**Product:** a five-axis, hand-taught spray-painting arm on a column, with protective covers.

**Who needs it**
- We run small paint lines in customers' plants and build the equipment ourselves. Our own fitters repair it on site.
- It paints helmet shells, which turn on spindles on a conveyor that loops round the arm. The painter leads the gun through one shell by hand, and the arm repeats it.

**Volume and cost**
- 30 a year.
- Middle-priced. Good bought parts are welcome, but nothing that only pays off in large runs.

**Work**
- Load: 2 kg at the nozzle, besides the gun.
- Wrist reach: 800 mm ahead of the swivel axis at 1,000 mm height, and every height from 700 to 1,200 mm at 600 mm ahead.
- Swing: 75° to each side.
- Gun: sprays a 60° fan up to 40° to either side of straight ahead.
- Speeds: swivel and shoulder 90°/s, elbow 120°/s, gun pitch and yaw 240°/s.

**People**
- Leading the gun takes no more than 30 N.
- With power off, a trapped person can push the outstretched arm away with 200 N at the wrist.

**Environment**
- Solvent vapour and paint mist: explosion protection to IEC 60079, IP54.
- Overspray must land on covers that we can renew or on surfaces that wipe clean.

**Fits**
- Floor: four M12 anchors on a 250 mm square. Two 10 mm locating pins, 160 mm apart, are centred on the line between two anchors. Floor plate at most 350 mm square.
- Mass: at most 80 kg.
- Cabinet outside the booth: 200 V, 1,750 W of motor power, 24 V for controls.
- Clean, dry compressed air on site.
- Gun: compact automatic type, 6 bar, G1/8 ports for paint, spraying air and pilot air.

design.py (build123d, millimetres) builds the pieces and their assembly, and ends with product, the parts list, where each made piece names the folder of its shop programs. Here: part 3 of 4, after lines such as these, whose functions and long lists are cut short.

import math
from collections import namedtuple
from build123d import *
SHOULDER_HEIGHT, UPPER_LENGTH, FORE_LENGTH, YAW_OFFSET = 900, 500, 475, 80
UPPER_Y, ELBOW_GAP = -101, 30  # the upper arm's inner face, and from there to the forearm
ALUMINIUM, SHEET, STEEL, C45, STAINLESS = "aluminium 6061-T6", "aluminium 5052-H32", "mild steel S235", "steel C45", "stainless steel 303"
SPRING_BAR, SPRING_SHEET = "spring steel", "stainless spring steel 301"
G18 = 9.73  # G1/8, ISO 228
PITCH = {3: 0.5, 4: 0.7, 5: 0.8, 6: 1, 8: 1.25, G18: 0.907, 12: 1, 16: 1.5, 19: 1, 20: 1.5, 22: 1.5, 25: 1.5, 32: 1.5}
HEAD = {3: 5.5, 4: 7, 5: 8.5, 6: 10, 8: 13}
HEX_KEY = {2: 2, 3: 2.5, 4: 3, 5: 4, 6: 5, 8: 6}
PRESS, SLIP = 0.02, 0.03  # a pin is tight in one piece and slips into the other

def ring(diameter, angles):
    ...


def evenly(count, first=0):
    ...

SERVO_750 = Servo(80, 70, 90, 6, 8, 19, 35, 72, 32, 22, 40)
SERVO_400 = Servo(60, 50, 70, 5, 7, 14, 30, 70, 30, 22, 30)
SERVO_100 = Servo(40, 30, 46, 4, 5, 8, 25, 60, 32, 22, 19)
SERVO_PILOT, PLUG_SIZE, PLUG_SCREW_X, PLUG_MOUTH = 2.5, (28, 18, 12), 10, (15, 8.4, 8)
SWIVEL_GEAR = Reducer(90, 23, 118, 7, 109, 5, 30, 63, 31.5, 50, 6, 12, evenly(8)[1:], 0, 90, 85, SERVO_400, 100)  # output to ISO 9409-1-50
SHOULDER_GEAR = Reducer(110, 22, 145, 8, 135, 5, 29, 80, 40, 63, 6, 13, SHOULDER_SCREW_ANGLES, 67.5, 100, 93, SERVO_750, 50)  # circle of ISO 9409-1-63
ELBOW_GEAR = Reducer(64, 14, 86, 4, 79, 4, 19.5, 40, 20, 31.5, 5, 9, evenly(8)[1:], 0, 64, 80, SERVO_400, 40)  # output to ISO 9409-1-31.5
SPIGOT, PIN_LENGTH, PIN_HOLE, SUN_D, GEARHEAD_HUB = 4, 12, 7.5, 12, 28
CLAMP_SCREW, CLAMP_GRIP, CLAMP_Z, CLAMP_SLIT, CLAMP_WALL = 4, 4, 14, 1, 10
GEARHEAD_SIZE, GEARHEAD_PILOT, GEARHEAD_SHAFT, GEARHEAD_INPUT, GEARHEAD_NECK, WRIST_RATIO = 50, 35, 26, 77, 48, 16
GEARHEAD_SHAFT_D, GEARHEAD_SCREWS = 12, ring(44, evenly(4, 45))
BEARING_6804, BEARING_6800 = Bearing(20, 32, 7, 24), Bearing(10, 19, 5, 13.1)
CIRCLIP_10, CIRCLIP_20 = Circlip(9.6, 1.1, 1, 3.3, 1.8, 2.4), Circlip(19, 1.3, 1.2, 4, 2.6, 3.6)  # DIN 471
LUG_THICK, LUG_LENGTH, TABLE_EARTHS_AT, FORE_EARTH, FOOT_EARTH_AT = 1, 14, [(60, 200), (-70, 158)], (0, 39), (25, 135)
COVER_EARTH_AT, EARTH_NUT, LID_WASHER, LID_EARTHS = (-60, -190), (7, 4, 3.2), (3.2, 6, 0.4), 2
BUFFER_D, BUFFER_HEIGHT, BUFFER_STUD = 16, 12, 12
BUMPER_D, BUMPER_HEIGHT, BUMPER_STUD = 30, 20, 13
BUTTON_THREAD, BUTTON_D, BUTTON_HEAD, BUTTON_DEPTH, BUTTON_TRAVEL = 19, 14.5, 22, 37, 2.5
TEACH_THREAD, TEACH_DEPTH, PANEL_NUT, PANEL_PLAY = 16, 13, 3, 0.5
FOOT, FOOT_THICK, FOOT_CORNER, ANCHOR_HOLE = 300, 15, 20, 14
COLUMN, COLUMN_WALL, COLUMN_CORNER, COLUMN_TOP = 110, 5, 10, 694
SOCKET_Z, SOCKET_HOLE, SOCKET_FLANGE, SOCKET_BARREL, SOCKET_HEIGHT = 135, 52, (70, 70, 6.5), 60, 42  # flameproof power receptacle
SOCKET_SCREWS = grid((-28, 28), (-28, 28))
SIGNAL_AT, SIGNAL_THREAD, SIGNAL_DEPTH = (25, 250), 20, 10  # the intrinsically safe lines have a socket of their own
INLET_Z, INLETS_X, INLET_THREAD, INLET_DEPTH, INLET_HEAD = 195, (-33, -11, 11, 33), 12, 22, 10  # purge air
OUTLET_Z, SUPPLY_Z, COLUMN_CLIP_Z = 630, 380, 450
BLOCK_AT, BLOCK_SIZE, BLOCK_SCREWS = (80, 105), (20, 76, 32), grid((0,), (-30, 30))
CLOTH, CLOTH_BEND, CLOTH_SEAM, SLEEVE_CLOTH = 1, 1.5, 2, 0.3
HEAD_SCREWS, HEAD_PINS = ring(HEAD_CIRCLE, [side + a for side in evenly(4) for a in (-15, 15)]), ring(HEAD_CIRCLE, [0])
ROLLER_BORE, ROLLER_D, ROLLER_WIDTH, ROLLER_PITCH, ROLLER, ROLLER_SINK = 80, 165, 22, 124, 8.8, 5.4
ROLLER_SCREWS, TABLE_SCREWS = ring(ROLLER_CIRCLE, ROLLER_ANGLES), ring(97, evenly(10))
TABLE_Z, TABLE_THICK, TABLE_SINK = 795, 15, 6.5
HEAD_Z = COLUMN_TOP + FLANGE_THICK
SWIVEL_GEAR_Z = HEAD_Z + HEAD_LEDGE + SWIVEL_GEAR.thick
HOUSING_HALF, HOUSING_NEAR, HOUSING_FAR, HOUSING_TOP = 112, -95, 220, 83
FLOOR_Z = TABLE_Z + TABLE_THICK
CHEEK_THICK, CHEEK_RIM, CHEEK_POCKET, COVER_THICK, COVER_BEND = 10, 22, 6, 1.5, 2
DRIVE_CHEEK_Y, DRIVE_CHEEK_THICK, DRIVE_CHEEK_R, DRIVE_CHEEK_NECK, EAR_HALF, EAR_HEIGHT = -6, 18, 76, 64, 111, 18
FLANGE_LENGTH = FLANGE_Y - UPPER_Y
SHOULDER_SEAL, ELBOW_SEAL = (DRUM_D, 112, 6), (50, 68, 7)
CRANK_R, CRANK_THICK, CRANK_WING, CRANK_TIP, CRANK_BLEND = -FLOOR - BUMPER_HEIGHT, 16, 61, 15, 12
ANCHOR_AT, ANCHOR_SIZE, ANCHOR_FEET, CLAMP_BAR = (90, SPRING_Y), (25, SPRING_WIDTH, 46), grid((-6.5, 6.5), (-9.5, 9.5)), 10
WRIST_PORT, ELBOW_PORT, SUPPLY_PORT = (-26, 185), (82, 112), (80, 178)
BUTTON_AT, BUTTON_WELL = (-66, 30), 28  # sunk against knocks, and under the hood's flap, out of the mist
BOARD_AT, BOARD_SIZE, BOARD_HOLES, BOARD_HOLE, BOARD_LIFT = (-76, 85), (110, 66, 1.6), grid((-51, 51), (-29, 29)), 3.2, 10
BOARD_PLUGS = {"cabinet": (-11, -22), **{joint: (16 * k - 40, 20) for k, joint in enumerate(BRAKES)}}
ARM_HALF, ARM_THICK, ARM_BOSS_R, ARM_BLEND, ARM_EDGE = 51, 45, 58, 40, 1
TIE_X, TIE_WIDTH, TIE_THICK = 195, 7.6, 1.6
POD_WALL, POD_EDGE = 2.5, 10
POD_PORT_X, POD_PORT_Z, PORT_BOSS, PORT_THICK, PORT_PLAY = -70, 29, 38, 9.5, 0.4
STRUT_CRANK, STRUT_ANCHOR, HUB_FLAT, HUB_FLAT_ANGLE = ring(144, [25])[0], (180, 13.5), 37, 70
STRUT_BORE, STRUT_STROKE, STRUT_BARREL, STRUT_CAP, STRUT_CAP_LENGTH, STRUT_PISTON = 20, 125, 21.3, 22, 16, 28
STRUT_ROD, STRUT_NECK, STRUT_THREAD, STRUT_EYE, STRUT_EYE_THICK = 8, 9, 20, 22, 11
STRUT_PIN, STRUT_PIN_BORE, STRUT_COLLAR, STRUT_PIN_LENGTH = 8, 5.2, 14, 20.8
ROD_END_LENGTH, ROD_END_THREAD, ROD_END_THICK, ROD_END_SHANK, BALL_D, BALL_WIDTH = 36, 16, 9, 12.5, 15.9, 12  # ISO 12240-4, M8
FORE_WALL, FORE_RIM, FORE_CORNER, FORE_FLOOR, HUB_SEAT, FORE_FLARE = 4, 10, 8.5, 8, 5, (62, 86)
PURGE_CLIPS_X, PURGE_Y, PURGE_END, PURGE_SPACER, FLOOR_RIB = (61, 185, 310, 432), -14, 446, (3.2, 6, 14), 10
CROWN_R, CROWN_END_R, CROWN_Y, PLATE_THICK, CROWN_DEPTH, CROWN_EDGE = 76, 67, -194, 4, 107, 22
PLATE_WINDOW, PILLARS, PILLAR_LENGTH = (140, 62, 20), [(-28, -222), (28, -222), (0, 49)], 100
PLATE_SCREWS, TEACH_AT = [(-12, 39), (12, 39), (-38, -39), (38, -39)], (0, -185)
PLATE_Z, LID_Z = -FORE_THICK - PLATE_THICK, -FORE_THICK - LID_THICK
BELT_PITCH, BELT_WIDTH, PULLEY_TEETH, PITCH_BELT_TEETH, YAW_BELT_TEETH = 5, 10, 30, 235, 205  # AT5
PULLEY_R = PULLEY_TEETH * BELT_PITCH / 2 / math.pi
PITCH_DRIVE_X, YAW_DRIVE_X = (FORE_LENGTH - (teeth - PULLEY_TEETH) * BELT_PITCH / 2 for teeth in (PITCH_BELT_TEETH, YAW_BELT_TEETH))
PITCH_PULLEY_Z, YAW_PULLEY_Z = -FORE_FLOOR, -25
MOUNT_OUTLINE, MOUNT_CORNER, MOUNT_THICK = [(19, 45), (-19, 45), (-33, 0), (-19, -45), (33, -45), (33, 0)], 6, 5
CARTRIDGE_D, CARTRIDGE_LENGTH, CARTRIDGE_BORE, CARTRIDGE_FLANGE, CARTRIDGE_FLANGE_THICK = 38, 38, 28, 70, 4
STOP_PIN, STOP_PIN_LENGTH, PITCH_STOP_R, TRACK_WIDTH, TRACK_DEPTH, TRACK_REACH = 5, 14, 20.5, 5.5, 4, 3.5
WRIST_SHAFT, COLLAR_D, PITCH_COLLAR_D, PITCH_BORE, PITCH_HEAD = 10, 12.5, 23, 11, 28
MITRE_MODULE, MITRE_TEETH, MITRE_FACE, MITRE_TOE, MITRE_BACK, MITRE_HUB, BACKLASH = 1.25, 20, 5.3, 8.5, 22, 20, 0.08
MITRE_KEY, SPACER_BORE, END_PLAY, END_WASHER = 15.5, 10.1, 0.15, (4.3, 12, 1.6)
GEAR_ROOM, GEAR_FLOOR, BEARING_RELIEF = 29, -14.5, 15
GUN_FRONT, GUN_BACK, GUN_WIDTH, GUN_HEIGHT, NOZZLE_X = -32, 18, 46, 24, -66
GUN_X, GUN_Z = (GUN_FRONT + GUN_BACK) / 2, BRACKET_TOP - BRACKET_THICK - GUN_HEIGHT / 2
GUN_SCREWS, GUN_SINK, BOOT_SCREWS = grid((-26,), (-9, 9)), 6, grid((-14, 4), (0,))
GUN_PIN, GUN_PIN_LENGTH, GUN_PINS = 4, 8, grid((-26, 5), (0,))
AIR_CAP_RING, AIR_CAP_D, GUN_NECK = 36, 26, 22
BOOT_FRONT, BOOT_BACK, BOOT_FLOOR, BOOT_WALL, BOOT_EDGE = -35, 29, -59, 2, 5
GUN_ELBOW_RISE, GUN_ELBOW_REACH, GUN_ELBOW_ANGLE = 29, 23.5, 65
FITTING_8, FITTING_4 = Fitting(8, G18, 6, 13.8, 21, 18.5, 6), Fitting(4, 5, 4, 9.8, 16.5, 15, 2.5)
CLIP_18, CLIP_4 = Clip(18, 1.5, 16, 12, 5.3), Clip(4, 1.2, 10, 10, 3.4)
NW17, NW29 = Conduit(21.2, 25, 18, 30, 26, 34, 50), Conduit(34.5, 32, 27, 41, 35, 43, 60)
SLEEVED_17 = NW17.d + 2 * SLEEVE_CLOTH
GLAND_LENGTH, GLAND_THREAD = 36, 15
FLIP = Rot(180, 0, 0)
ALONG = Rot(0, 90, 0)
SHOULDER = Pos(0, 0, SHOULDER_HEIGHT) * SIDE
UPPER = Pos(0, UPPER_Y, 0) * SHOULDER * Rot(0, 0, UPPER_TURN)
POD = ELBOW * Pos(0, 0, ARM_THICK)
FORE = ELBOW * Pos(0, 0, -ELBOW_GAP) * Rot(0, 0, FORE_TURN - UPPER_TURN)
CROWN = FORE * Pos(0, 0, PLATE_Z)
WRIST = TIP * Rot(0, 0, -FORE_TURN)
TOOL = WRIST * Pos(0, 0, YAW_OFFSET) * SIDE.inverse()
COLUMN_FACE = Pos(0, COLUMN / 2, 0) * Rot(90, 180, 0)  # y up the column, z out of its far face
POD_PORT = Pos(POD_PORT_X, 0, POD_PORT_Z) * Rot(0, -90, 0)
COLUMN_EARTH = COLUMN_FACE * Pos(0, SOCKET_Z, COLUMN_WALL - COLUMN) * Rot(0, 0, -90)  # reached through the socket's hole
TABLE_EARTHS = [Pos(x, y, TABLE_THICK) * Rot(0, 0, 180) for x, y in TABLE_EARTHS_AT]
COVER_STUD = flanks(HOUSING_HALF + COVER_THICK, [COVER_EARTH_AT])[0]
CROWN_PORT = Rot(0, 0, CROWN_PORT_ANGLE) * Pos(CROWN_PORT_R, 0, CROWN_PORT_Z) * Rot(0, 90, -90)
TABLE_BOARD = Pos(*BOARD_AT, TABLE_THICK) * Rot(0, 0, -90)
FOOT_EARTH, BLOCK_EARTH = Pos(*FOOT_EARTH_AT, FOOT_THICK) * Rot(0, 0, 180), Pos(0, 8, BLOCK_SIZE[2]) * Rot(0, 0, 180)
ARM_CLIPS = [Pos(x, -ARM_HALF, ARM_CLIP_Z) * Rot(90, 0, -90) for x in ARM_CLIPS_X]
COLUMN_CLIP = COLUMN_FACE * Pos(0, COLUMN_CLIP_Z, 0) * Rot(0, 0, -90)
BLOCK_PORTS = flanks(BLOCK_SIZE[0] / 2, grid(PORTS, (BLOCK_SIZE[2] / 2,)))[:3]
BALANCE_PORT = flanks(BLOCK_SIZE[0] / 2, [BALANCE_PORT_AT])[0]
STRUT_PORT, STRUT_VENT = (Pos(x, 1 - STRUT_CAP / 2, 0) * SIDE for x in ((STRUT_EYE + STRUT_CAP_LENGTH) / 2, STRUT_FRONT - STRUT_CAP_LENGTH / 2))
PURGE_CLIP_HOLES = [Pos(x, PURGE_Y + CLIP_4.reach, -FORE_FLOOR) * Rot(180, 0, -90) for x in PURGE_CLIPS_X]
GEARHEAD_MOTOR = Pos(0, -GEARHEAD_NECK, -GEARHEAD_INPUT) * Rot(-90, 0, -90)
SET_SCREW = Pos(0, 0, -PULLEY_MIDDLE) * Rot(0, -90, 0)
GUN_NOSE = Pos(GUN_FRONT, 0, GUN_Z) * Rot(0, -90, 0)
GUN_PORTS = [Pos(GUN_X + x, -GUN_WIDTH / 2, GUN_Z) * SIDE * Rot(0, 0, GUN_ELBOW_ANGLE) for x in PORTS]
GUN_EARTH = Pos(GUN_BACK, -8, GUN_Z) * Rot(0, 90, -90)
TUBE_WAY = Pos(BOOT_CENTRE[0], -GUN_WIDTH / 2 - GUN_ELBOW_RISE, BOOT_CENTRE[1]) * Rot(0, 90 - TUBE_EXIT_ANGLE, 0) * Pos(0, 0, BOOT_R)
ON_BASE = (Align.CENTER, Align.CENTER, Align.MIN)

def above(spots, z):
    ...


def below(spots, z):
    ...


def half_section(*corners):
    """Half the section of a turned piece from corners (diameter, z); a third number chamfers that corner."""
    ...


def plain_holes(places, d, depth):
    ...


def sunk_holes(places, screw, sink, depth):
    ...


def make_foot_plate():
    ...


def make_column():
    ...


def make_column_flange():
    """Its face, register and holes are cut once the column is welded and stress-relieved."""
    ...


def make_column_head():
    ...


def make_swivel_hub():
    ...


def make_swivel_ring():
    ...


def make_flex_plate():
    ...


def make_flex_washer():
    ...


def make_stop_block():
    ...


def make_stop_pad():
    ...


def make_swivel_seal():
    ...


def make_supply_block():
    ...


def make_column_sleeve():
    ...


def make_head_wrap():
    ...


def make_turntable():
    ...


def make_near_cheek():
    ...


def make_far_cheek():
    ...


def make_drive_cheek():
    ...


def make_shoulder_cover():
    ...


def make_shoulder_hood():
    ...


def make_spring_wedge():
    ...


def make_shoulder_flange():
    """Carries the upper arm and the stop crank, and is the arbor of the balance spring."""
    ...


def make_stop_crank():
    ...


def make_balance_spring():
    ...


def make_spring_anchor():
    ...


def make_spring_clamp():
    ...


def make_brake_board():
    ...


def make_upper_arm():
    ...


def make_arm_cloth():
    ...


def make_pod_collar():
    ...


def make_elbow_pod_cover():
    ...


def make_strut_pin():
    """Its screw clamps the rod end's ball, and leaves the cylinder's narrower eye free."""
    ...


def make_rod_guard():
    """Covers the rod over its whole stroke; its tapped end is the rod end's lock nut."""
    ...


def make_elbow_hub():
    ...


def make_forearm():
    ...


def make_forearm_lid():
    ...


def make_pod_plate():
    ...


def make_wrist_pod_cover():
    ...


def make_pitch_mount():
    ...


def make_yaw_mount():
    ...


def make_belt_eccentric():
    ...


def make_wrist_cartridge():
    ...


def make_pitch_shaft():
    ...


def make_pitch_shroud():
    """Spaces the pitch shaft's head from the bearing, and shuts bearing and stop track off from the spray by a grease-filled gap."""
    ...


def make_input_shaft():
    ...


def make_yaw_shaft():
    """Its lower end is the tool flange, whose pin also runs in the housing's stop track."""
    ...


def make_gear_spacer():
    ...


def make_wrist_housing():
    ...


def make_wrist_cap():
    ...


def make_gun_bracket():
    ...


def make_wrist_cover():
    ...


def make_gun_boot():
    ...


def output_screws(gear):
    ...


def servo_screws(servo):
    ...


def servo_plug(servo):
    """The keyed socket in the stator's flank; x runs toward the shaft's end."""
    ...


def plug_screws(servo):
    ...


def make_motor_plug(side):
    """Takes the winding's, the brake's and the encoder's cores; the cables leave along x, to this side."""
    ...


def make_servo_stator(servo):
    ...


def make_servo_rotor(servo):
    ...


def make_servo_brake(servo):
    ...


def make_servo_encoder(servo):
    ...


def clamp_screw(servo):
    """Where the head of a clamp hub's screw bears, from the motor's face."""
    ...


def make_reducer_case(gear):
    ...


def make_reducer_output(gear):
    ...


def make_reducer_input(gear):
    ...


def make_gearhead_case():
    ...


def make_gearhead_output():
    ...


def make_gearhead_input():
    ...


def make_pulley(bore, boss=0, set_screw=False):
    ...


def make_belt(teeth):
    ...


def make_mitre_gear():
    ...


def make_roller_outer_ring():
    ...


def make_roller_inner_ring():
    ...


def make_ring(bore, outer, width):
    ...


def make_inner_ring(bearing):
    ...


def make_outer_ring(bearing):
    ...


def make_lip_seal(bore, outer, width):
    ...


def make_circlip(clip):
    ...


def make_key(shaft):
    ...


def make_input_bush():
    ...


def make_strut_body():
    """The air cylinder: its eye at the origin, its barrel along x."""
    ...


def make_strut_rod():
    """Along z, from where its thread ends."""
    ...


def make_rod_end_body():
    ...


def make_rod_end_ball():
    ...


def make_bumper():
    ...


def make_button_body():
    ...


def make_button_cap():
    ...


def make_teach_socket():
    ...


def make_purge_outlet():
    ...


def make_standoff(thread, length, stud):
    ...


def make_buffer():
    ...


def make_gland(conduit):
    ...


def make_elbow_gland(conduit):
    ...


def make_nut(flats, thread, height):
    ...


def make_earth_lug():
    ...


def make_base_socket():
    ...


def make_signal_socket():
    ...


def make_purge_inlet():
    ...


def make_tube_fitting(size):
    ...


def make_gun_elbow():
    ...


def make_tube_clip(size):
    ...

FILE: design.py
def make_arm_tie():
    """Drawn tight round the upper arm, its cloth and the sleeved conduit on it."""
    crest = [(side * SLEEVED_17 / 8, ARM_THICK + CLOTH + SLEEVED_17) for side in (1, -1)]
    with BuildPart() as tie:
        with BuildSketch(Plane.YZ):
            held = Polygon((-ARM_HALF, 0), (ARM_HALF, 0), (ARM_HALF, ARM_THICK), *crest, (-ARM_HALF, ARM_THICK), align=None)
            offset(amount=TIE_THICK)
            with Locations((-ARM_HALF, ARM_THICK - 10)):
                RectangleRounded(8, 10, 1, align=(Align.MAX, Align.CENTER))
            add(held, mode=Mode.SUBTRACT)
        extrude(amount=TIE_WIDTH / 2, both=True)
    return tie.part


def make_gun_body():
    with BuildPart() as gun:  # only the paint way is drawn, without needle, pilot piston and air ways
        with Locations((GUN_FRONT, 0, GUN_Z)):
            Box(GUN_BACK - GUN_FRONT, GUN_WIDTH, GUN_HEIGHT, align=(Align.MIN, Align.CENTER, Align.CENTER))
        chamfer(gun.edges(), 1.5)
        with Locations(GUN_NOSE):
            Cylinder(GUN_NECK / 2, 16, align=ON_BASE)
        plain_holes(GUN_PORTS, G18, 8)
        plain_holes([GUN_PORTS[1]], 4, GUN_WIDTH / 2 + 2)
        plain_holes([GUN_NOSE * Pos(0, 0, 16)], 3, 16 + GUN_X - GUN_FRONT)
        sunk_holes(below(GUN_SCREWS, GUN_Z - GUN_HEIGHT / 2), 5, GUN_SINK, GUN_HEIGHT)
        plain_holes(above(GUN_PINS, GUN_Z + GUN_HEIGHT / 2), GUN_PIN + SLIP, 5)
        plain_holes([GUN_EARTH], 4, 7)
        plain_holes(below(BOOT_SCREWS, GUN_Z - GUN_HEIGHT / 2), 3, 7)
    return gun.part


def make_air_cap():
    tip = GUN_FRONT - NOZZLE_X
    with BuildPart() as cap:
        revolve(half_section((GUN_NECK, 4), (AIR_CAP_RING, 4, 1), (AIR_CAP_RING, 17, 2), (AIR_CAP_D, 17), (AIR_CAP_D, 22, 1), (6, 23), (3, 26), (1.2, 26), (1.2, 16), (GUN_NECK, 16)), Axis.Z)
        revolve(half_section((AIR_CAP_RING, 6), (AIR_CAP_RING, 8), (AIR_CAP_RING - 2, 7)), Axis.Z, mode=Mode.SUBTRACT)  # groove round the retaining ring
        with BuildSketch(Plane.YZ):  # the two fan air horns
            Polygon((5, 20), (12, 20), (11, tip), (8, tip), align=None)
            mirror(about=Plane.YZ)
        extrude(amount=3.5, both=True)
    return cap.part


def make_screw(standard, d, length):
    tip = [(0, -length), (d, -length, 0.12 * d)]
    head = {"ISO4762": [(d, 0), (HEAD[d], 0), (HEAD[d], d, 0.08 * d), (0, d)],
            "ISO7380": [(d, 0), (1.9 * d, 0), (1.9 * d, 0.08 * d), (1.7 * d, 0.25 * d), (1.3 * d, 0.43 * d), (0.8 * d, 0.55 * d), (0, 0.55 * d)],
            "ISO10642": [(d, -0.62 * d), (2.24 * d, 0), (0, 0)],
            "ISO4026": [(d, 0), (0, 0)]}[standard]
    key = HEX_KEY[{"ISO4762": d, "ISO4026": d - 2}.get(standard, d - 1)]
    with BuildPart() as screw:
        revolve(half_section(*tip, *head), Axis.Z)
        with BuildSketch(Plane.XY.offset(head[-1][1])):
            RegularPolygon(key / 2, 6, major_radius=False)
        extrude(amount=-(0.55 if standard == "ISO4762" else 0.35) * d, mode=Mode.SUBTRACT)
    return screw.part


def make_dowel(d, length):
    with BuildPart() as dowel:
        revolve(half_section((0, 0), (d, 0, 0.1 * d), (d, length, 0.1 * d), (0, length)), Axis.Z)
    return dowel.part


def make_diamond_pin():
    """Its free half bears only on two lands, across the line to the round pin."""
    with BuildPart() as pin:
        add(make_dowel(GUN_PIN, GUN_PIN_LENGTH))
        with BuildSketch():
            Circle(GUN_PIN)
            Polygon(*[ring(across * GUN_PIN, [a])[0] for across, a in zip((0.75, 1.25) * 2, evenly(4))], align=None, mode=Mode.SUBTRACT)
        extrude(amount=GUN_PIN_LENGTH / 2, mode=Mode.SUBTRACT)
    return pin.part


# ---- Where the drives sit
SWIVEL_DRIVE = Pos(0, 0, SWIVEL_GEAR_Z)
SHOULDER_DRIVE = Pos(0, DRIVE_CHEEK_Y, 0) * SHOULDER
ELBOW_DRIVE = POD * Rot(0, 180, 0)
PITCH_DRIVE, YAW_DRIVE = FORE * Pos(PITCH_DRIVE_X, 0, PITCH_PULLEY_Z - GEARHEAD_SHAFT), FORE * Pos(YAW_DRIVE_X, 0, YAW_PULLEY_Z - GEARHEAD_SHAFT)
WRIST_DRIVES = (PITCH_DRIVE, YAW_DRIVE)
SWIVEL_MOTOR = SWIVEL_DRIVE * Pos(0, 0, -SWIVEL_GEAR.back)
SHOULDER_MOTOR = SHOULDER_DRIVE * Pos(0, 0, -SHOULDER_GEAR.back)
ELBOW_MOTOR = ELBOW_DRIVE * Pos(0, 0, -ELBOW_GEAR.back)
WRIST_MOTORS = [drive * GEARHEAD_MOTOR for drive in WRIST_DRIVES]
MOTORS = [(SWIVEL_MOTOR, SERVO_400), (SHOULDER_MOTOR, SERVO_750), (ELBOW_MOTOR, SERVO_400), *[(motor, SERVO_100) for motor in WRIST_MOTORS]]
DRUM = UPPER * Pos(0, 0, -FLANGE_LENGTH)

NEAR_CHEEK = Pos(0, HOUSING_NEAR + CHEEK_THICK, 0) * SHOULDER
SPRING_ANCHOR = Pos(*ANCHOR_AT, FLOOR_Z)
BUTTON = Pos(0, HOUSING_FAR, 0) * SHOULDER * Pos(*BUTTON_AT, CHEEK_POCKET) * FLIP
TEACH_SOCKET = CROWN * Pos(*TEACH_AT, POD_WALL - CROWN_DEPTH) * FLIP
STRUT_PINS = [FORE * Pos(*STRUT_CRANK), UPPER * Pos(*STRUT_ANCHOR) * FLIP]
STRUT_EYES = [(pin * Pos(0, 0, ELBOW_GAP / 2)).position for pin in STRUT_PINS]
STRUT_TOP, STRUT_FOOT = (Plane(eye, other - eye, (0, -1, 0)).location for eye, other in (STRUT_EYES, STRUT_EYES[::-1]))
PLUGS = [motor * servo_plug(servo) for motor, servo in MOTORS]
PLUG_SIDES = (-1, 1, 1, 1, 1)
BOARD = Pos(0, 0, TABLE_Z + BOARD_LIFT) * TABLE_BOARD
OUTLET = COLUMN_FACE * Pos(0, OUTLET_Z, 0)
BLOCK = Pos(*BLOCK_AT, FOOT_THICK)
SOCKET = COLUMN_FACE * Pos(0, SOCKET_Z, 0)
SIGNAL_SOCKET = COLUMN_FACE * Pos(*SIGNAL_AT)
INLETS = [COLUMN_FACE * Pos(x, INLET_Z) for x in INLETS_X]
BALANCE_PORTS = [STRUT_FOOT * STRUT_PORT, BLOCK * BALANCE_PORT]
PURGE_CLIPS = [FORE * p for p in (*PURGE_CLIP_HOLES[:-1], PURGE_CLIP_HOLES[-1] * Pos(0, 0, PURGE_SPACER[2]))]
SUPPLY_GLAND = COLUMN_FACE * Pos(0, SUPPLY_Z, 0) * Rot(0, 0, -90)
CLIPS = [COLUMN_CLIP, *[UPPER * p for p in ARM_CLIPS]]
SCREWED_EARTHS = [COLUMN_EARTH, Pos(0, 0, TABLE_Z) * TABLE_EARTHS[0], FOOT_EARTH, BLOCK * BLOCK_EARTH, TOOL * GUN_EARTH, Pos(0, 0, TABLE_Z) * TABLE_EARTHS[1]]
FOREARM_EARTH = CROWN * Pos(*FORE_EARTH) * FLIP * Rot(0, 0, 90)
COVER_EARTH = SHOULDER * COVER_STUD * Pos(0, 0, -COVER_THICK) * Rot(180, 0, -90)
EARTH_POINTS = [*SCREWED_EARTHS, FOREARM_EARTH, COVER_EARTH]
INPUT_GEAR = WRIST * Pos(0, 0, YAW_OFFSET) * FLIP
BEARINGS_6804 = [WRIST * Pos(0, 0, z) for z in (CARTRIDGE_LENGTH - BEARING_6804.width, -FORE_FLOOR)]
BEARINGS_6800 = [INPUT_GEAR * Pos(0, 0, MITRE_BACK), TOOL * Pos(0, 0, GEAR_FLOOR - BEARING_6800.width), TOOL * Pos(0, 0, MITRE_BACK)]
UP, DOWN, NEAR, FAR, FRONT, REAR = (0, 0, 1), (0, 0, -1), (0, -1, 0), (0, 1, 0), (-1, 0, 0), (1, 0, 0)


# ---- Parts list, cable ways and order of assembly
def point(frame, *local):
    return [round(v, 3) for v in (frame * Pos(*local)).position]


def heading(frame, local=UP):
    return [round(v, 5) for v in ((frame * Pos(*local)).position - frame.position).normalized()]


def threads(places, d, length, male=False):
    return [{"male": male, "d": d, "pitch": PITCH[d], "from": point(p), "to": point(p, 0, 0, -length)} for p in places]


def clamp_thread(face, servo):
    return threads([face * clamp_screw(servo) * Pos(0, 0, -CLAMP_GRIP - CLAMP_SLIT / 2)], CLAMP_SCREW, 9)


def made(function, material, finish, **more):
    return function(), {"folder": function.__name__.removeprefix("make_"), "material": material, "finish": finish, **more}


def bought(shape, name, material, finish, grams, **more):
    return shape, {"bought": name, "material": material, "finish": finish, "grams": grams, **more}


def screw(standard, d, length):
    # Screws that clamp metal to metal take medium thread lock; earth screws and screws through plastic go in dry
    return make_screw(standard, d, length), {"bought": f"{standard} M{d}x{length}", "finish": "zinc steel"}


def bearing_parts(name, bearing):
    # Sealed on both sides; balls, cage and seals are not drawn
    return {f"Bearing {name} {part} ring": (make(bearing), {"bought": f"BEARING {name}"}) for part, make in (("inner", make_inner_ring), ("outer", make_outer_ring))}


def servo_parts(name, servo, rating, grams):
    stator, rotor, brake, encoder = grams
    sold_as = f"AC servo motor {rating}, 200 V, 3000 rpm, thermal protector, 17 bit multi-turn absolute encoder"
    return {f"{name} stator": bought(make_servo_stator(servo), sold_as, "steel", "black paint", stator, threads=threads(plug_screws(servo), 3, 6)),
            f"{name} rotor": bought(make_servo_rotor(servo), sold_as, "steel", "ground steel", rotor),
            f"{name} encoder": bought(make_servo_encoder(servo), sold_as, "aluminium", "dark grey paint", encoder),
            f"{name} brake": bought(make_servo_brake(servo), sold_as, "steel", "blackened steel", brake)}


def reducer_parts(name, gear, rating, grams):
    case, carrier, sun = grams
    sold_as = f"flange planetary reducer, frame {gear.pilot}, {gear.ratio} to 1, {rating}"
    return {f"{name} reducer case": bought(make_reducer_case(gear), sold_as, "steel", "blackened steel", case, threads=threads(below(servo_screws(gear.servo), -gear.back), gear.servo.screw, 14)),
            f"{name} reducer output": bought(make_reducer_output(gear), sold_as, "steel", "ground steel", carrier, threads=threads(above(output_screws(gear), gear.face), gear.out_screw, gear.out_depth)),
            f"{name} reducer input": bought(make_reducer_input(gear), sold_as, "steel", "ground steel", sun, threads=clamp_thread(Pos(0, 0, -gear.back), gear.servo))}


def via(body, frame, local, way):
    return [body, point(frame, *local), heading(frame, way)]


def route(*stations):
    """A cable's way. A station (body, point) heads from the one before to the one after."""
    way = []
    for k, (body, at, *given) in enumerate(stations):
        run = Vector(given[0]) if given else (Vector(at) - Vector(stations[k - 1][1])).normalized() + (Vector(stations[k + 1][1]) - Vector(at)).normalized()
        way.append([body, list(at), heading(Pos(), run)])
    return way


def lane(way, aside, scale=1):
    """One strand of a bundle: it starts aside of the way and keeps its place in the bundle."""
    strand, aside, before = [], Vector(aside) * scale, Vector(way[0][2])
    for body, at, run in way:
        now = Vector(run)
        aside -= (before + now) * (aside.dot(now) / (1 + before.dot(now)))
        strand.append([body, point(Pos(*at), *aside), run])
        before = now
    return strand


def back(way):
    return [[body, at, [-v for v in run]] for body, at, run in reversed(way)]


def cable(d, finish, *ways):
    return {"d": d, "finish": finish, "through": [station for way in ways for station in way]}


def bundle(way, across, radius, strands):
    """The lanes of strands {name: diameter} that lie side by side round a way, beginning across it."""
    lanes, laid = {}, 0
    for name, d in strands.items():
        lanes[name] = lane(way, Vector(across).rotate(Axis((0, 0, 0), way[0][2]), 360 * (laid + d / 2) / sum(strands.values())), radius)
        laid += d
    return lanes


def wiring():
    world = Pos()

    def port(at):
        return [via("turret", world, (*at, z), DOWN) for z in (FLOOR_Z + 2, TABLE_Z - GLAND_LENGTH)]

    def out_of(body, gland, conduit):
        cut = conduit.bend * (1 - math.sqrt(0.5))
        return [via(body, gland, (0, 0, -GLAND_THREAD), UP), via(body, gland, (0, 0, conduit.rise - conduit.bend), UP), via(body, gland, (cut, 0, conduit.rise - cut), (1, 0, 1)),
                via(body, gland, (conduit.bend, 0, conduit.rise), REAR), via(body, gland, (conduit.reach, 0, conduit.rise), REAR)]

    def plug(name):
        return [via("turret", BOARD, (*BOARD_PLUGS[name], z), UP) for z in (BOARD_SIZE[2], 14)]

    def motor_plug(joint, y):
        k = ("swivel", "shoulder", "elbow", "pitch", "yaw").index(joint)
        body, side = ("base", "turret", "upper arm", "forearm", "forearm")[k], PLUG_SIDES[k]
        return [via(body, PLUGS[k], (side * (PLUG_SIZE[0] / 2 + out), y, PLUG_SIZE[2] / 2), (-side, 0, 0)) for out in (10, -PLUG_MOUTH[2])]

    def inside(*stations):
        return [via("turret", world, at, way) for at, way in stations]

    def in_pod(*stations):
        return [via("forearm", CROWN, at, way) for at, way in stations]

    def from_socket(x, y):
        return [via("base", SOCKET, (x, y, -COLUMN_WALL), DOWN)]

    def from_signal_socket(x, y):
        return [via("base", SIGNAL_SOCKET, (x, y, -SIGNAL_DEPTH), DOWN), via("base", SIGNAL_SOCKET, (x, 20, y - SIGNAL_DEPTH - 20), FAR)]

    def from_inlet(k, side=1):
        return [*[via("base", INLETS[k], (0, 0, z - INLET_DEPTH), DOWN) for z in (FITTING_4.grip, 0)], via("base", INLETS[k], (0, side * 20, -INLET_DEPTH - 20), (0, side, 0))]

    def clipped(body, clip, side, size=CLIP_18):
        return [via(body, clip, (-size.reach, side * y, size.bore / 2 + size.wall), (0, side, 0)) for y in (-8, 8)]

    def tie(station, ahead):
        body, at, run = station
        return cable(20, "white plastic", [[body, point(Pos(*at), *Vector(run) * (ahead + edge)), run] for edge in (0, TIE_WIDTH / 2)])

    def into(body, fitting, size):
        return [via(body, fitting, (0, 0, z), DOWN) for z in (size.length + 5, size.length - size.grip + 0.5)]

    supply = route(*port(SUPPLY_PORT), ("base", (125, 250, 480)), ("base", (140, 276, 320), DOWN), ("base", (70, 187, 206), (-70, -89, 0)),
                   *back(out_of("base", SUPPLY_GLAND, NW29)), via("base", SUPPLY_GLAND, (45, 0, -60), REAR), via("base", SOCKET, (0, 55, -60), NEAR),
                   via("base", SOCKET, (0, 0, -COLUMN_WALL), UP))
    elbow = route(*port(ELBOW_PORT), ("turret", (88, 100, 650)), ("turret", (121, 20, 569)), ("turret", (140, -55, 595)), ("turret", (112, -117, 678)),
                  ("upper arm", (41, -168, 771)), ("upper arm", (-38, -175, 874)), via("upper arm", UPPER, (TIE_X, 0, ARM_THICK + CLOTH + SLEEVED_17 / 2), REAR),
                  via("upper arm", POD * POD_PORT, (0, 0, GLAND_LENGTH), DOWN), via("upper arm", POD * POD_PORT, (0, 0, -2), DOWN),
                  via("upper arm", POD, (-41, 0, POD_PORT_Z + 29), UP))
    wrist = route(*out_of("forearm", CROWN * CROWN_PORT, NW17), ("forearm", (-282, 14, 1057)), ("upper arm", (-207, 52, 892)), ("turret", (-116, 122, 703)),
                  ("turret", (-70, 165, 595)), ("turret", (-22, 226, 558)), ("turret", (6, 256, 604)), ("turret", (-11, 214, 682)), *back(port(WRIST_PORT)))
    # Between the gun and the front clip the tubes bow sideways, which is their slack for elbow, pitch and yaw together
    tubes = route(via("gun", TOOL * TUBE_WAY, (0, 0, -BOOT_WALL), UP), via("gun", TOOL * TUBE_WAY, (3, 0, 20), (1, 0, 3)), ("wrist", (-452, -186, 783)), ("forearm", (-395, -160, 810)),
                  ("forearm", (-370, -155, 867)), ("forearm", (-388, -190, 944)), ("forearm", (-467, -270, 1057)), ("upper arm", (-501, -264, 1138)),
                  ("upper arm", (-487, -195, 1190)), ("upper arm", (-452, -140, 1232)), ("upper arm", (-396, -110, 1237)), *clipped("upper arm", CLIPS[2], -1), *clipped("upper arm", CLIPS[1], -1),
                  ("upper arm", (-104, -125, 1043)), ("upper arm", (-49, -127, 1020)), ("upper arm", (11, -130, 982)), ("turret", (142, -135, 875)), ("turret", (208, -130, 801)),
                  ("turret", (241, -120, 744)), ("turret", (242, -60, 645)), ("turret", (231, -22, 608)),
                  ("base", (212, 20, 578)), ("base", (155, 70, 534)), *clipped("base", COLUMN_CLIP, 1), ("base", (-58, 82, 414)), ("base", (-76, 92, 378)), ("base", (-89, 100, 335)),
                  ("base", (-94, 100, 270)), ("base", (-72, 100, 190)), ("base", (-40, 103, 100), (1, 0, -2)))
    down = bundle(supply, FAR, 9.4, {"shoulder": 8, "housing air": 4, "elbow air": 4, "elbow": 8, "swivel brake": 4, "24 V": 6, "pitch": 6, "wrist air": 4, "teach": 4, "yaw": 6, "button": 4})
    feed = {name: back(way) for name, way in down.items()}
    for name, start in (("teach", from_signal_socket(-4, -2)), ("button", from_signal_socket(0, 4)), ("housing air", from_inlet(1)), ("elbow air", from_inlet(0)), ("wrist air", from_inlet(2))):
        feed[name] = start + feed[name][2:]
    to_elbow, to_wrist = ({name: back(way) for name, way in lanes.items()} for lanes in (
        bundle(back(elbow), heading(POD, FRONT), 4.6, {"elbow": 8, "brake": 4, "air": 4}),
        bundle(wrist, heading(CROWN), 5.6, {"pitch brake": 4, "pitch": 6, "teach": 4, "yaw": 6, "yaw brake": 4, "wrist air": 4})))
    across = {name: feed[name] + inside(((26, y, z), FRONT)) + to_wrist[name] for name, y, z in (("pitch", 175, 848), ("wrist air", 183, 842), ("teach", 186, 852), ("yaw", 193, 848))}
    motors = [
        (8, from_socket(0, -19), [via("base", world, (32, -20, SOCKET_Z + 50), UP)], motor_plug("swivel", 3)),
        (8, feed["shoulder"], inside(((99, 150, 897), NEAR), ((99, 110, 897), NEAR), ((73, 85, 897), FRONT)), motor_plug("shoulder", 3)),
        (8, feed["elbow"], inside(((85, 142, 844), NEAR)), to_elbow["elbow"], motor_plug("elbow", -3)),
        (6, across["pitch"], in_pod(((-8, 0, -39), NEAR)), motor_plug("pitch", 3)),
        (6, across["yaw"], in_pod(((8, 0, -56), NEAR)), motor_plug("yaw", -3))]
    signals = [
        (6, feed["24 V"], inside(((35, 160, 846), FRONT), ((-60, 150, 856), (-3, -1, 0)), ((-92, 114, 856), (-1, -3, 0))), back(plug("cabinet"))),
        (4, plug("swivel"), inside(((-40, 98, 848), (3, 1, 0)), ((68, 156, 832), (1, 1, 0))), down["swivel brake"][:-3], [via("base", world, (20, 5, SUPPLY_Z + 50), UP)], motor_plug("swivel", -4.5)),
        (4, plug("shoulder"), inside(((-40, 61, 848), REAR), ((30, 64, 848), REAR), ((52, 78, 880), (0, 1, 2))), motor_plug("shoulder", -4.5)),
        (4, plug("elbow"), inside(((-40, 77, 848), REAR), ((60, 100, 836), (2, 1, 0))), to_elbow["brake"], motor_plug("elbow", 4.5)),
        (4, plug("pitch"), inside(((-44, 122, 848), (1, 1, 0)), ((-24, 162, 834), FAR)), to_wrist["pitch brake"], in_pod(((-7, 0, -32), NEAR)), motor_plug("pitch", -4.5)),
        (4, plug("yaw"), inside(((-52, 140, 847), (1, 3, 0)), ((-38, 168, 832), (1, 2, -1))), to_wrist["yaw brake"], in_pod(((7, 0, -48), NEAR)), motor_plug("yaw", 4.5))]
    safe = [
        (4, feed["button"], inside(((60, 192, 930), (-1, 0, 2)), ((0, 150, 958), (-2, -1, 0)), ((-50, 132, 940), (-3, 0, -1))), [via("turret", BUTTON, (0, 0, -BUTTON_DEPTH - lead), UP) for lead in (20, 0)]),
        (4, across["teach"], in_pod(((0, 0, -54), NEAR), ((0, TEACH_AT[1] + 28, -58), NEAR)), [via("forearm", TEACH_SOCKET, (0, 0, -TEACH_DEPTH), UP)]),
        (4, from_signal_socket(4, -2), [via("base", world, (-40, 40, z), UP) for z in (SUPPLY_Z - 40, OUTLET_Z - 30)], [via("base", OUTLET, (NW17.thread / 2, 0, -12), FRONT)])]
    channel = [via("forearm", FORE, (0, PURGE_Y, z), UP) for z in (PLATE_Z - MOUNT_THICK, -34)] + [via("forearm", FORE, (22, PURGE_Y, -12), REAR)]
    channel += [station for clip in PURGE_CLIPS for station in clipped("forearm", clip, 1, CLIP_4)]
    air = [
        (from_inlet(3, -1), [via("base", world, (-35, -10, FOOT_THICK + 20), DOWN)]),
        (feed["housing air"], inside(((75, 150, 960), NEAR), ((85, -70, 965), NEAR))),
        (feed["elbow air"], inside(((93, 145, 844), NEAR)), to_elbow["air"], [via("upper arm", POD, (-38, -16, z), UP) for z in (120, 220)]),
        (across["wrist air"], in_pod(((0, 10, -27), (0, -4, 1))), channel, [via("forearm", PURGE_CLIPS[-1], (-CLIP_4.reach, PURGE_END - PURGE_CLIPS_X[-1], CLIP_4.bore / 2 + CLIP_4.wall), FAR)]),
        (back(into("balance cylinder", BALANCE_PORTS[0], FITTING_4)), [via("upper arm", UPPER, (200, -ARM_HALF, -ELBOW_GAP / 2 + 3), (-2, -5, 2))],
         lane(tubes, heading(TOOL * TUBE_WAY, (*ring(2, [210])[0], 0)), 6.8)[16:], into("base", BALANCE_PORTS[1], FITTING_4))]
    column_lug, table_lug, foot_lug, block_lug, gun_lug, bond_lug, forearm_lug, cover_lug = (
        [via(body, lug, (LUG_LENGTH + lead, 0, 2), FRONT) for lead in (4, 0)] for body, lug in zip(("base", "turret", "base", "base", "gun", "turret", "forearm", "turret"), EARTH_POINTS))
    earths = [
        (3, from_socket(12, -16), [via("base", SOCKET, (0, -36, -90), DOWN)], column_lug),
        (3, back(bond_lug), inside(((-102, 158, 826), UP), ((-102, 158, 945), UP), ((-104, 174, 961), FAR), ((-106, 190, 945), DOWN)), cover_lug),
        (3, back(supply), inside(((60, 190, 832), FRONT), ((31, 200, 823), DOWN)), table_lug),
        (3, back(table_lug), inside(((-6, 190, 832), FRONT)), back(wrist), in_pod(((0, 8, -16), UP)), forearm_lug),
        (2.5, back(gun_lug), [via("gun", TOOL, (GUN_BACK + 2, -32, GUN_Z), NEAR), via("gun", TOOL, (36, -46, -14), (1, 0, 4))], lane(tubes, heading(TOOL, FAR), 5.8), foot_lug),
        (2.5, back(block_lug), [via("base", FOOT_EARTH, (LUG_LENGTH + 16, 8, 16), DOWN)], foot_lug)]
    cables = [cable(d, colour, *way) for colour, ways in (("orange plastic", motors), ("grey plastic", signals), ("#8ec8ee plastic", safe), ("#9ab82a plastic", earths)) for d, *way in ways]
    cables += [cable(FITTING_4.tube, "#1f7fd0 plastic", *way) for way in air]
    for colour, aside, k, block_port in zip(("#1590d0 plastic", "#1040b0 plastic", "#c8c8c0 plastic"), ring(2, (270, 30, 150)), (1, 2, 0), BLOCK_PORTS):
        start = [via("gun", TOOL * GUN_PORTS[k], (GUN_ELBOW_REACH - depth, 0, GUN_ELBOW_RISE), REAR) for depth in (FITTING_8.grip, 0)]
        cables.append(cable(FITTING_8.tube, colour, start, lane(tubes, heading(TOOL * TUBE_WAY, (*aside, 0)), 4.7), into("base", BLOCK * block_port, FITTING_8)))
    conduits = ((NW29, supply[1:6]), (NW17, elbow[1:-2]), (NW17, wrist[4:-1]))
    cables += [cable(conduit.d, "black plastic", way) for conduit, way in conduits]  # antistatic corrugated conduits, drawn smooth
    cables += [cable(conduit.d + 2 * SLEEVE_CLOTH, "#e4e4e2 plastic", way) for conduit, way in conduits]  # their sleeves of antistatic cloth, wrapped lengthwise and taped
    cables.append(cable(20, "#e4e4e2 plastic", tubes[:12]))  # the same sleeve on the free tube loop, from the gun to the upper arm's first clip
    cables += [cable(20, "#d9d5b4 plastic", tubes[k:k + 2]) for k in (15, 19, 21, 27)]  # short lengths of masking tape hold the rest of the tubes together
    cables.append(tie(tubes[16], 10))  # a cable tie round the tubes
    return cables


if __name__ == "__main__":
    BLACK, WHITE, GREY = "#1b1b1d paint", "#e4e4e2 plastic", "#8e908e paint"
    ROLLERS = "bolted crossed roller bearing 80 x 165 x 22, static 50.9 kN"
    GEARHEAD = f"right-angle planetary gearbox, frame {GEARHEAD_SIZE}, {WRIST_RATIO} to 1, 16 N m, keyed shaft {GEARHEAD_SHAFT_D}, radial load 800 N"
    STRUT = f"low-friction round air cylinder {STRUT_BORE} x {STRUT_STROKE}, slim caps, bronze-bushed rear eye {STRUT_PIN}, port M5, filtered vent, 188 N at 6 bar"
    ROD_END = "female rod end M8 to ISO 12240-4 K, lined, bore 8, 10 kN"
    RELEASE = "sealed stainless push button switch M19 x 1, spring return, 1 NO + 1 NC, gold contacts, IP65, 24 V 0.1 A"
    TEACH = "circular connector M12 A, 8 pins, panel, rear mount, 30 V, 2 A, with screw cap"
    MOTOR_PLUG = "servo motor cable connector, right-angle, keyed, power, brake and encoder contacts, 250 V 7.5 A"
    GUN = "compact automatic air spray gun, 6 bar, ports G1/8"
    pieces = {
        "Foot plate": made(make_foot_plate, STEEL, BLACK),
        "Column": made(make_column, STEEL, BLACK),
        "Column flange": made(make_column_flange, STEEL, BLACK),
        "Column head": made(make_column_head, ALUMINIUM, "black anodised"),
        "Swivel hub": made(make_swivel_hub, ALUMINIUM, "aluminium"),
        "Swivel ring": made(make_swivel_ring, ALUMINIUM, "aluminium"),
        "Flex plate": made(make_flex_plate, SPRING_SHEET, "stainless steel"),
        "Flex washer": made(make_flex_washer, STEEL, "zinc steel"),
        "Stop block": made(make_stop_block, STEEL, "zinc steel"),
        "Stop pad": made(make_stop_pad, "rubber NBR", "black rubber"),
        "Swivel seal": made(make_swivel_seal, "felt", "black felt"),
        "Supply block": made(make_supply_block, ALUMINIUM, "aluminium"),
        "Column sleeve": made(make_column_sleeve, "fabric", WHITE),
        "Head wrap": made(make_head_wrap, "fabric", WHITE),
        "Turntable": made(make_turntable, ALUMINIUM, "black anodised"),
        "Near cheek": made(make_near_cheek, ALUMINIUM, "black anodised"),
        "Far cheek": made(make_far_cheek, ALUMINIUM, "black anodised"),
        "Drive cheek": made(make_drive_cheek, ALUMINIUM, "aluminium"),
        "Shoulder cover": made(make_shoulder_cover, SHEET, BLACK),
        "Shoulder hood": made(make_shoulder_hood, "fabric", WHITE),
        "Shoulder flange": made(make_shoulder_flange, C45, "blackened steel"),
        "Stop crank": made(make_stop_crank, ALUMINIUM, "aluminium"),
        "Balance spring": made(make_balance_spring, SPRING_BAR, "blackened steel"),
        "Spring wedge": made(make_spring_wedge, C45, "blackened steel"),
        "Spring anchor": made(make_spring_anchor, STEEL, "zinc steel"),
        "Spring clamp": made(make_spring_clamp, STEEL, "zinc steel"),
        "Brake board": made(make_brake_board, "FR4", "green plastic"),
        "Upper arm": made(make_upper_arm, ALUMINIUM, "aluminium"),
        "Arm cloth": made(make_arm_cloth, "fabric", WHITE),
        "Elbow pod cover": made(make_elbow_pod_cover, "PA12", "#34353b paint"),
        "Elbow hub": made(make_elbow_hub, ALUMINIUM, "black anodised"),
        "Forearm": made(make_forearm, ALUMINIUM, GREY),
        "Forearm lid": made(make_forearm_lid, SHEET, GREY),
        "Pod plate": made(make_pod_plate, SHEET, "#34353b paint"),
        "Wrist pod cover": made(make_wrist_pod_cover, "PA12", "#34353b paint"),
        "Pitch mount": made(make_pitch_mount, ALUMINIUM, "aluminium"),
        "Yaw mount": made(make_yaw_mount, ALUMINIUM, "aluminium"),
        "Wrist cartridge": made(make_wrist_cartridge, ALUMINIUM, "aluminium"),
        "Pitch shaft": made(make_pitch_shaft, STAINLESS, "stainless steel"),
        "Pitch shroud": made(make_pitch_shroud, ALUMINIUM, "aluminium"),
        "Input shaft": made(make_input_shaft, STAINLESS, "stainless steel"),
        "Yaw shaft": made(make_yaw_shaft, STAINLESS, "stainless steel"),
        "Gear spacer": made(make_gear_spacer, STAINLESS, "stainless steel"),
        "Wrist housing": made(make_wrist_housing, ALUMINIUM, "aluminium"),
        "Wrist cap": made(make_wrist_cap, ALUMINIUM, "aluminium"),
        "Gun bracket": made(make_gun_bracket, ALUMINIUM, "aluminium"),
        "Wrist cover": made(make_wrist_cover, "PA12", "#e4e4e2 paint"),
        "Gun boot": made(make_gun_boot, "PA12", "#e4e4e2 paint"),
        "Strut pin": made(make_strut_pin, STAINLESS, "stainless steel"),
        "Rod guard": made(make_rod_guard, ALUMINIUM, "aluminium"),
        "Belt eccentric": made(make_belt_eccentric, STAINLESS, "stainless steel"),
        "Pod collar": made(make_pod_collar, ALUMINIUM, "aluminium"),
        **servo_parts("Motor 750 W", SERVO_750, "750 W, 2.39 N m, spring brake 2.5 N m 24 V", (1400, 650, 650, 200)),
        **servo_parts("Motor 400 W", SERVO_400, "400 W, 1.27 N m, spring brake 1.3 N m 24 V", (760, 330, 380, 130)),
        **servo_parts("Motor 100 W", SERVO_100, "100 W, 0.32 N m, spring brake 0.32 N m 24 V", (290, 100, 200, 60)),
        **reducer_parts("Swivel", SWIVEL_GEAR, "100 N m", (2000, 1450, 250)),
        **reducer_parts("Shoulder", SHOULDER_GEAR, "330 N m, taper roller output bearings, tilting moment 430 N m", (3500, 2400, 400)),
        **reducer_parts("Elbow", ELBOW_GEAR, "50 N m, angular contact output bearings, tilting moment 125 N m", (900, 450, 150)),
        "Wrist gearbox case": bought(make_gearhead_case(), GEARHEAD, "steel", "blackened steel", 750,
                                     threads=threads(above(GEARHEAD_SCREWS, 0), 4, 7) + threads([GEARHEAD_MOTOR * p for p in below(servo_screws(SERVO_100), 0)], 4, 9)),
        "Wrist gearbox output": bought(make_gearhead_output(), GEARHEAD, "steel", "ground steel", 200),
        "Wrist gearbox input": bought(make_gearhead_input(), GEARHEAD, "steel", "ground steel", 60, threads=clamp_thread(Pos(), SERVO_100)),
        "Swivel bearing outer ring": bought(make_roller_outer_ring(), ROLLERS, "bearing steel", "ground steel", 1479),
        "Swivel bearing inner ring": bought(make_roller_inner_ring(), ROLLERS, "bearing steel", "ground steel", 1121, threads=threads(above(TABLE_SCREWS, ROLLER_WIDTH), 5, ROLLER_WIDTH)),
        **bearing_parts(6804, BEARING_6804),
        **bearing_parts(6800, BEARING_6800),
        "Input bush": bought(make_input_bush(), "flanged composite bush 10 x 12 x 9, flange 18", "mild steel strip with sintered bronze and PTFE lining", "tin", 3.39),
        "Drive pulley": bought(make_pulley(GEARHEAD_SHAFT_D, PITCH_COLLAR_D, set_screw=True), "timing pulley AT5, 30 teeth, 10 mm belt, bore 12, keyway, set screw", "aluminium 6061", "aluminium", 58,
                               threads=threads([SET_SCREW * Pos(0, 0, PULLEY_R - 2)], 4, PULLEY_R - 2 - GEARHEAD_SHAFT_D / 2)),
        "Yaw pulley": bought(make_pulley(WRIST_SHAFT), "timing pulley AT5, 30 teeth, 10 mm belt, bore 10, keyway", "aluminium 6061", "aluminium", 58),
        "Pitch pulley": bought(make_pulley(BEARING_6804.bore, PITCH_COLLAR_D), "timing pulley AT5, 30 teeth, 10 mm belt, bore 20, keyway DIN 6885-3", "aluminium 6061", "aluminium", 50),
        "Pitch belt": bought(make_belt(PITCH_BELT_TEETH), "timing belt AT5, 10 wide, antistatic, endless, 1175 long, 235 teeth", "rubber", "black rubber", 40, flexible=True),
        "Yaw belt": bought(make_belt(YAW_BELT_TEETH), "timing belt AT5, 10 wide, antistatic, endless, 1025 long, 205 teeth", "rubber", "black rubber", 35, flexible=True),
        "Mitre gear": bought(make_mitre_gear(), "mitre bevel gear, module 1.25, 20 teeth, case-hardened, bore 10, keyway", "case-hardening steel 16MnCr5", "blackened steel", 25),
        "Key": bought(make_key(WRIST_SHAFT), "parallel key DIN 6885 A 3 x 3 x 12", "steel C45", "steel", 0.8),
        "Pitch key": bought(make_key(BEARING_6804.bore), "parallel key DIN 6885-3 A 6 x 4 x 12", "steel C45", "steel", 2),
        "Circlip 10": bought(make_circlip(CIRCLIP_10), "shaft circlip DIN 471 10 x 1, groove 9.6 x 1.1", "spring steel", "blackened steel", 0.4, flexible=True),
        "Circlip 20": bought(make_circlip(CIRCLIP_20), "shaft circlip DIN 471 20 x 1.2, groove 19 x 1.3", "spring steel", "blackened steel", 1.3, flexible=True),
        "Shoulder seal": bought(make_lip_seal(*SHOULDER_SEAL), "rotary shaft seal 100 x 112 x 6, FKM", "rubber FKM", "black rubber", 18),
        "Elbow seal": bought(make_lip_seal(*ELBOW_SEAL), "rotary shaft seal 50 x 68 x 7, FKM", "rubber FKM", "black rubber", 12),
        "Stop buffer": bought(make_buffer(), "stop pin M8, class 12.9, shoulder 12, with polyurethane buffer sleeve 16 x 12", "steel", "#b8862b plastic", 12, threads=threads([Pos()], 8, BUFFER_STUD, male=True)),
        "Shoulder bumper": bought(make_bumper(), "polyurethane bumper 30 x 20, 90 Shore A, stud M8 x 13", "TPU", "#b8862b plastic", 32, threads=threads([Pos()], 8, BUMPER_STUD, male=True)),
        "Balance cylinder body": bought(make_strut_body(), STRUT, "stainless steel 304 and aluminium", "aluminium", 115, threads=threads([STRUT_PORT], FITTING_4.thread, FITTING_4.stud + 2)),
        "Balance cylinder rod": bought(make_strut_rod(), STRUT, "stainless steel", "chrome", 90, threads=threads([Pos()], STRUT_ROD, STRUT_THREAD, male=True)),
        "Rod end body": bought(make_rod_end_body(), ROD_END, "steel", "zinc steel", 32.7, threads=threads([ALONG * Pos(0, 0, ROD_END_LENGTH)], STRUT_ROD, ROD_END_THREAD)),
        "Rod end ball": bought(make_rod_end_ball(), ROD_END, "bearing steel", "chrome", 10.3),
        "Motor plug": bought(make_motor_plug(1), MOTOR_PLUG + ", front outlet", "pa6", "black plastic", 12),
        "Swivel motor plug": bought(make_motor_plug(-1), MOTOR_PLUG + ", rear outlet", "pa6", "black plastic", 12),
        "Release button body": bought(make_button_body(), RELEASE, "stainless steel 304", "stainless steel", 22, threads=threads([Pos()], BUTTON_THREAD, 16, male=True)),
        "Release button cap": bought(make_button_cap(), RELEASE, "stainless steel 304", "stainless steel", 3.6),

        "Release nut": bought(make_nut(22, BUTTON_THREAD, -PANEL_NUT), "panel nut M19 x 1", "brass", "nickel", 4, threads=threads([Pos()], BUTTON_THREAD, PANEL_NUT)),
        "Teach socket": bought(make_teach_socket(), TEACH, "brass", "nickel", 24, threads=threads([Pos(0, 0, 10)], TEACH_THREAD, 10, male=True)),
        "Teach nut": bought(make_nut(19, TEACH_THREAD, -PANEL_NUT), "panel nut M16 x 1.5", "brass", "nickel", 3, threads=threads([Pos()], TEACH_THREAD, PANEL_NUT)),
        "Earth lug": bought(make_earth_lug(), "crimp ring terminal M4, toothed, 2.5 mm2", "copper", "tin", 1),
        "Purge outlet": bought(make_purge_outlet(), "purge outlet valve M25 x 1.5 with spark arrester, pressure and flow switches Ex ia, to IEC 60079-2", "aluminium", "aluminium", 220,
                               threads=threads([Pos()], NW17.thread, GLAND_THREAD, male=True)),
        "Wrist stop pin": bought(make_dowel(STOP_PIN, STOP_PIN_LENGTH), "hardened dowel pin ISO 8734, 5 m6 x 14", "bearing steel 100Cr6", "ground steel", 2),
        "Crank dowel": (make_dowel(6, CRANK_THICK + PIN_LENGTH), {"bought": "ISO2338 6x28"}),
        "Gun dowel": (make_dowel(GUN_PIN, GUN_PIN_LENGTH), {"bought": "ISO2338 4x8"}),
        "Gun diamond pin": bought(make_diamond_pin(), "diamond locating pin 4 m6 x 8, press shank", "steel", "ground steel", 0.7),
        "Dowel": (make_dowel(6, PIN_LENGTH), {"bought": "ISO2338 6x12"}),
        "Elbow dowel": (make_dowel(5, PIN_LENGTH), {"bought": "ISO2338 5x12"}),
        "Shaft washer": bought(make_ring(*END_WASHER), "heavy washer DIN 7349 M4, 300 HV", "steel", "zinc steel", 1.2),
        "Board standoff": bought(make_standoff(3, BOARD_LIFT, 6), "hexagon standoff M3 x 10, male-female", "brass", "nickel", 2,
                                 threads=threads([Pos()], 3, 6, male=True) + threads([Pos(0, 0, BOARD_LIFT)], 3, 7.5)),
        "Pod standoff": bought(make_standoff(4, PILLAR_LENGTH, PLATE_THICK), "hexagon standoff M4 x 100, male-female", "steel", "blackened steel", 33,
                               threads=threads([Pos()], 4, PLATE_THICK, male=True) + threads([Pos(0, 0, PILLAR_LENGTH)], 4, 10)),
        "Base socket": bought(make_base_socket(), "flameproof flanged connector Ex db IIB, keyed, 48 pins and earth, potted back, 500 V 16 A", "aluminium", "black anodised", 380),
        "Signal socket": bought(make_signal_socket(), "circular connector M23, 19 pins, panel, M20 x 1.5, light blue for Ex ia circuits, 30 V 1 A", "brass", "#8ec8ee paint", 60,
                                threads=threads([Pos()], SIGNAL_THREAD, SIGNAL_DEPTH, male=True)),
        "Purge inlet": bought(make_purge_inlet(), "push-in bulkhead union M12 x 1, 4 mm tube, 10 bar", "brass", "nickel", 22, threads=threads([Pos()], INLET_THREAD, INLET_DEPTH, male=True)),
        "Supply gland": bought(make_gland(NW29), "conduit gland M32 x 1.5, NW29, straight, with cable grip", "pa6", "black plastic", 32, threads=threads([Pos()], 32, GLAND_THREAD, male=True)),
        "Supply elbow gland": bought(make_elbow_gland(NW29), "conduit gland M32 x 1.5, NW29, bend 90, with cable grip", "pa6", "black plastic", 60, threads=threads([Pos()], 32, GLAND_THREAD, male=True)),
        "Conduit gland": bought(make_gland(NW17), "conduit gland M25 x 1.5, NW17, straight, with cable grip", "pa6", "black plastic", 18, threads=threads([Pos()], 25, GLAND_THREAD, male=True)),
        "Conduit elbow gland": bought(make_elbow_gland(NW17), "conduit gland M25 x 1.5, NW17, bend 90, with cable grip", "pa6", "black plastic", 32, threads=threads([Pos()], 25, GLAND_THREAD, male=True)),
        "Gland locknut": bought(make_nut(NW17.flats, NW17.thread, -5), "gland locknut M25 x 1.5", "pa6", "black plastic", 2, threads=threads([Pos()], 25, 5)),
        "Tube fitting": bought(make_tube_fitting(FITTING_8), "push-in fitting G1/8, 8 mm tube, round body with inner hexagon, stainless, 10 bar", "stainless steel", "stainless steel", 16, threads=threads([Pos()], G18, 6, male=True)),
        "Balance fitting": bought(make_tube_fitting(FITTING_4), "push-in fitting M5, 4 mm tube, round body with inner hexagon, 10 bar", "brass", "nickel", 7,
                                  threads=threads([Pos()], FITTING_4.thread, FITTING_4.stud, male=True)),
        "Gun elbow": bought(make_gun_elbow(), "push-in swivel elbow G1/8, long, 8 mm tube, stainless, 10 bar", "stainless steel", "stainless steel", 32, threads=threads([Pos()], G18, 6, male=True)),
        "Arm tie": bought(make_arm_tie(), "cable tie 7.6 x 370, nylon, 540 N", "pa6", "white plastic", 4, flexible=True),
        "Tube clip": bought(make_tube_clip(CLIP_18), "P-clip 18 mm, nylon, M5", "pa6", "white plastic", 2),
        "Purge clip": bought(make_tube_clip(CLIP_4), "P-clip 4 mm, nylon, M3", "pa6", "black plastic", 0.6),
        "Purge clip spacer": bought(make_ring(*PURGE_SPACER), "aluminium round spacer M3 x 14, plain, outside 6", "aluminium", "aluminium", 0.8),
        "Lid earth washer": bought(make_ring(*LID_WASHER), "serrated lock washer DIN 6798 A 3.2, stainless", "stainless steel", "stainless steel", 0.06),  # drawn flat
        "Cover earth nut": (make_nut(*EARTH_NUT), {"bought": "ISO4032 M4", "finish": "zinc steel"}),
        "Spray gun": bought(make_gun_body(), GUN, "stainless steel", "stainless steel", 290, threads=threads(GUN_PORTS, G18, 8) + threads([GUN_EARTH], 4, 7)
                            + threads(below(BOOT_SCREWS, GUN_Z - GUN_HEIGHT / 2), 3, 7) + threads([GUN_NOSE * Pos(0, 0, 16)], GUN_NECK, 14, male=True)),
        "Air cap": bought(make_air_cap(), GUN, "stainless steel", "chrome", 60, threads=threads([Pos(0, 0, 16)], GUN_NECK, 12)),
        "Hub clamp screw": screw("ISO4762", CLAMP_SCREW, 12),
        "Head screw": screw("ISO4762", 8, 25),
        "Swivel case screw": screw("ISO4762", 5, 20),
        "Swivel motor screw": screw("ISO4762", 5, 16),
        "Ring screw": screw("ISO4762", 5, 25),
        "Stop screw": screw("ISO4762", 5, 35),
        "Swivel hub screw": screw("ISO4762", 6, 55),
        "Socket screw": screw("ISO4762", 5, 12),
        "Block screw": screw("ISO4762", 6, 40),
        "Table screw": screw("ISO4762", 5, 35),
        "Cheek screw": screw("ISO4762", 5, 25),
        "Ear screw": screw("ISO4762", 8, 30),
        "Shoulder case screw": screw("ISO4762", 5, 20),
        "Shoulder motor screw": screw("ISO4762", 6, 20),
        "Anchor screw": screw("ISO4762", 6, 25),
        "Tail screw": screw("ISO4762", 8, 40),
        "Wedge screw": screw("ISO4762", 5, 25),
        "Plug screw": screw("ISO7380", 3, 16),
        "Board screw": screw("ISO7380", 3, 8),
        "Cover screw": screw("ISO7380", 4, 10),
        "Shoulder ring screw": screw("ISO4762", 6, 100),
        "Elbow case screw": screw("ISO4762", 4, 12),
        "Elbow motor screw": screw("ISO4762", 5, 16),
        "Collar screw": screw("ISO4762", 4, 16),
        "Elbow pod screw": screw("ISO7380", 4, 12),
        "Earth screw": screw("ISO4762", 4, 6),
        "Forearm earth screw": screw("ISO4762", 4, 12),
        "Cover earth screw": screw("ISO7380", 4, 8),
        "Purge clip screw": screw("ISO4762", 3, 6),
        "Purge spacer screw": screw("ISO4762", 3, 20),
        "Clip screw": screw("ISO7380", 5, 10),
        "Elbow hub screw": screw("ISO4762", 5, 20),
        "Forearm screw": screw("ISO7380", 6, 16),
        "Lid screw": screw("ISO7380", 3, 8),
        "Strut screw": screw("ISO7380", 5, 30),
        "Plate screw": screw("ISO10642", 4, 12),
        "Eccentric screw": screw("ISO4762", 4, 20),
        "Mount screw": screw("ISO4762", 4, 16),
        "Gearbox screw": screw("ISO4762", 4, 10),
        "Wrist motor screw": screw("ISO4762", 4, 12),
        "Pulley set screw": screw("ISO4026", 4, 10),
        "Wrist pod screw": screw("ISO7380", 4, 16),
        "Cartridge screw": screw("ISO10642", 4, 12),
        "Neck screw": screw("ISO10642", 4, 12),
        "Cap screw": screw("ISO7380", 3, 8),
        "Shaft screw": screw("ISO4762", 4, 10),
        "Bracket screw": screw("ISO10642", 5, 10),
        "Gun screw": screw("ISO4762", 5, 25),
        "Wrist cover screw": screw("ISO7380", 3, 8),
        "Boot screw": screw("ISO7380", 3, 8)}
    part = {name: shape for name, (shape, _) in pieces.items()}
    for name, shape in part.items():
        shape.label = name

    assembly = Compound(children=[
        Pos() * part["Foot plate"],  # Foot plate-1
        Pos() * part["Column"],  # Column-1
        Pos(0, 0, COLUMN_TOP) * part["Column flange"],  # Column flange-1
        Pos(0, 0, HEAD_Z) * part["Column head"],  # Column head-1
        *[p * part["Head screw"] for p in below(HEAD_SCREWS, COLUMN_TOP)],  # Head screw
        Pos() * part["Column sleeve"],  # Column sleeve-1
        Rot(0, 0, 90) * part["Head wrap"],  # Head wrap-1
        SOCKET * part["Base socket"],  # Base socket-1
        *[SOCKET * p * part["Socket screw"] for p in above(SOCKET_SCREWS, SOCKET_FLANGE[2])],  # Socket screw
        SIGNAL_SOCKET * part["Signal socket"],  # Signal socket-1
        *[p * part["Purge inlet"] for p in INLETS],  # Purge inlet
        SUPPLY_GLAND * part["Supply elbow gland"],  # Supply elbow gland-1
        OUTLET * part["Purge outlet"],  # Purge outlet-1
        BLOCK * part["Supply block"],  # Supply block-1
        *[BLOCK * p * part["Block screw"] for p in above(BLOCK_SCREWS, BLOCK_SIZE[2])],  # Block screw
        *[BLOCK * p * part["Tube fitting"] for p in BLOCK_PORTS],  # Tube fitting
        *[p * part["Tube clip"] for p in CLIPS],  # Tube clip
        *[p * Pos(0, 0, 2 * CLIP_18.wall) * part["Clip screw"] for p in CLIPS],  # Clip screw
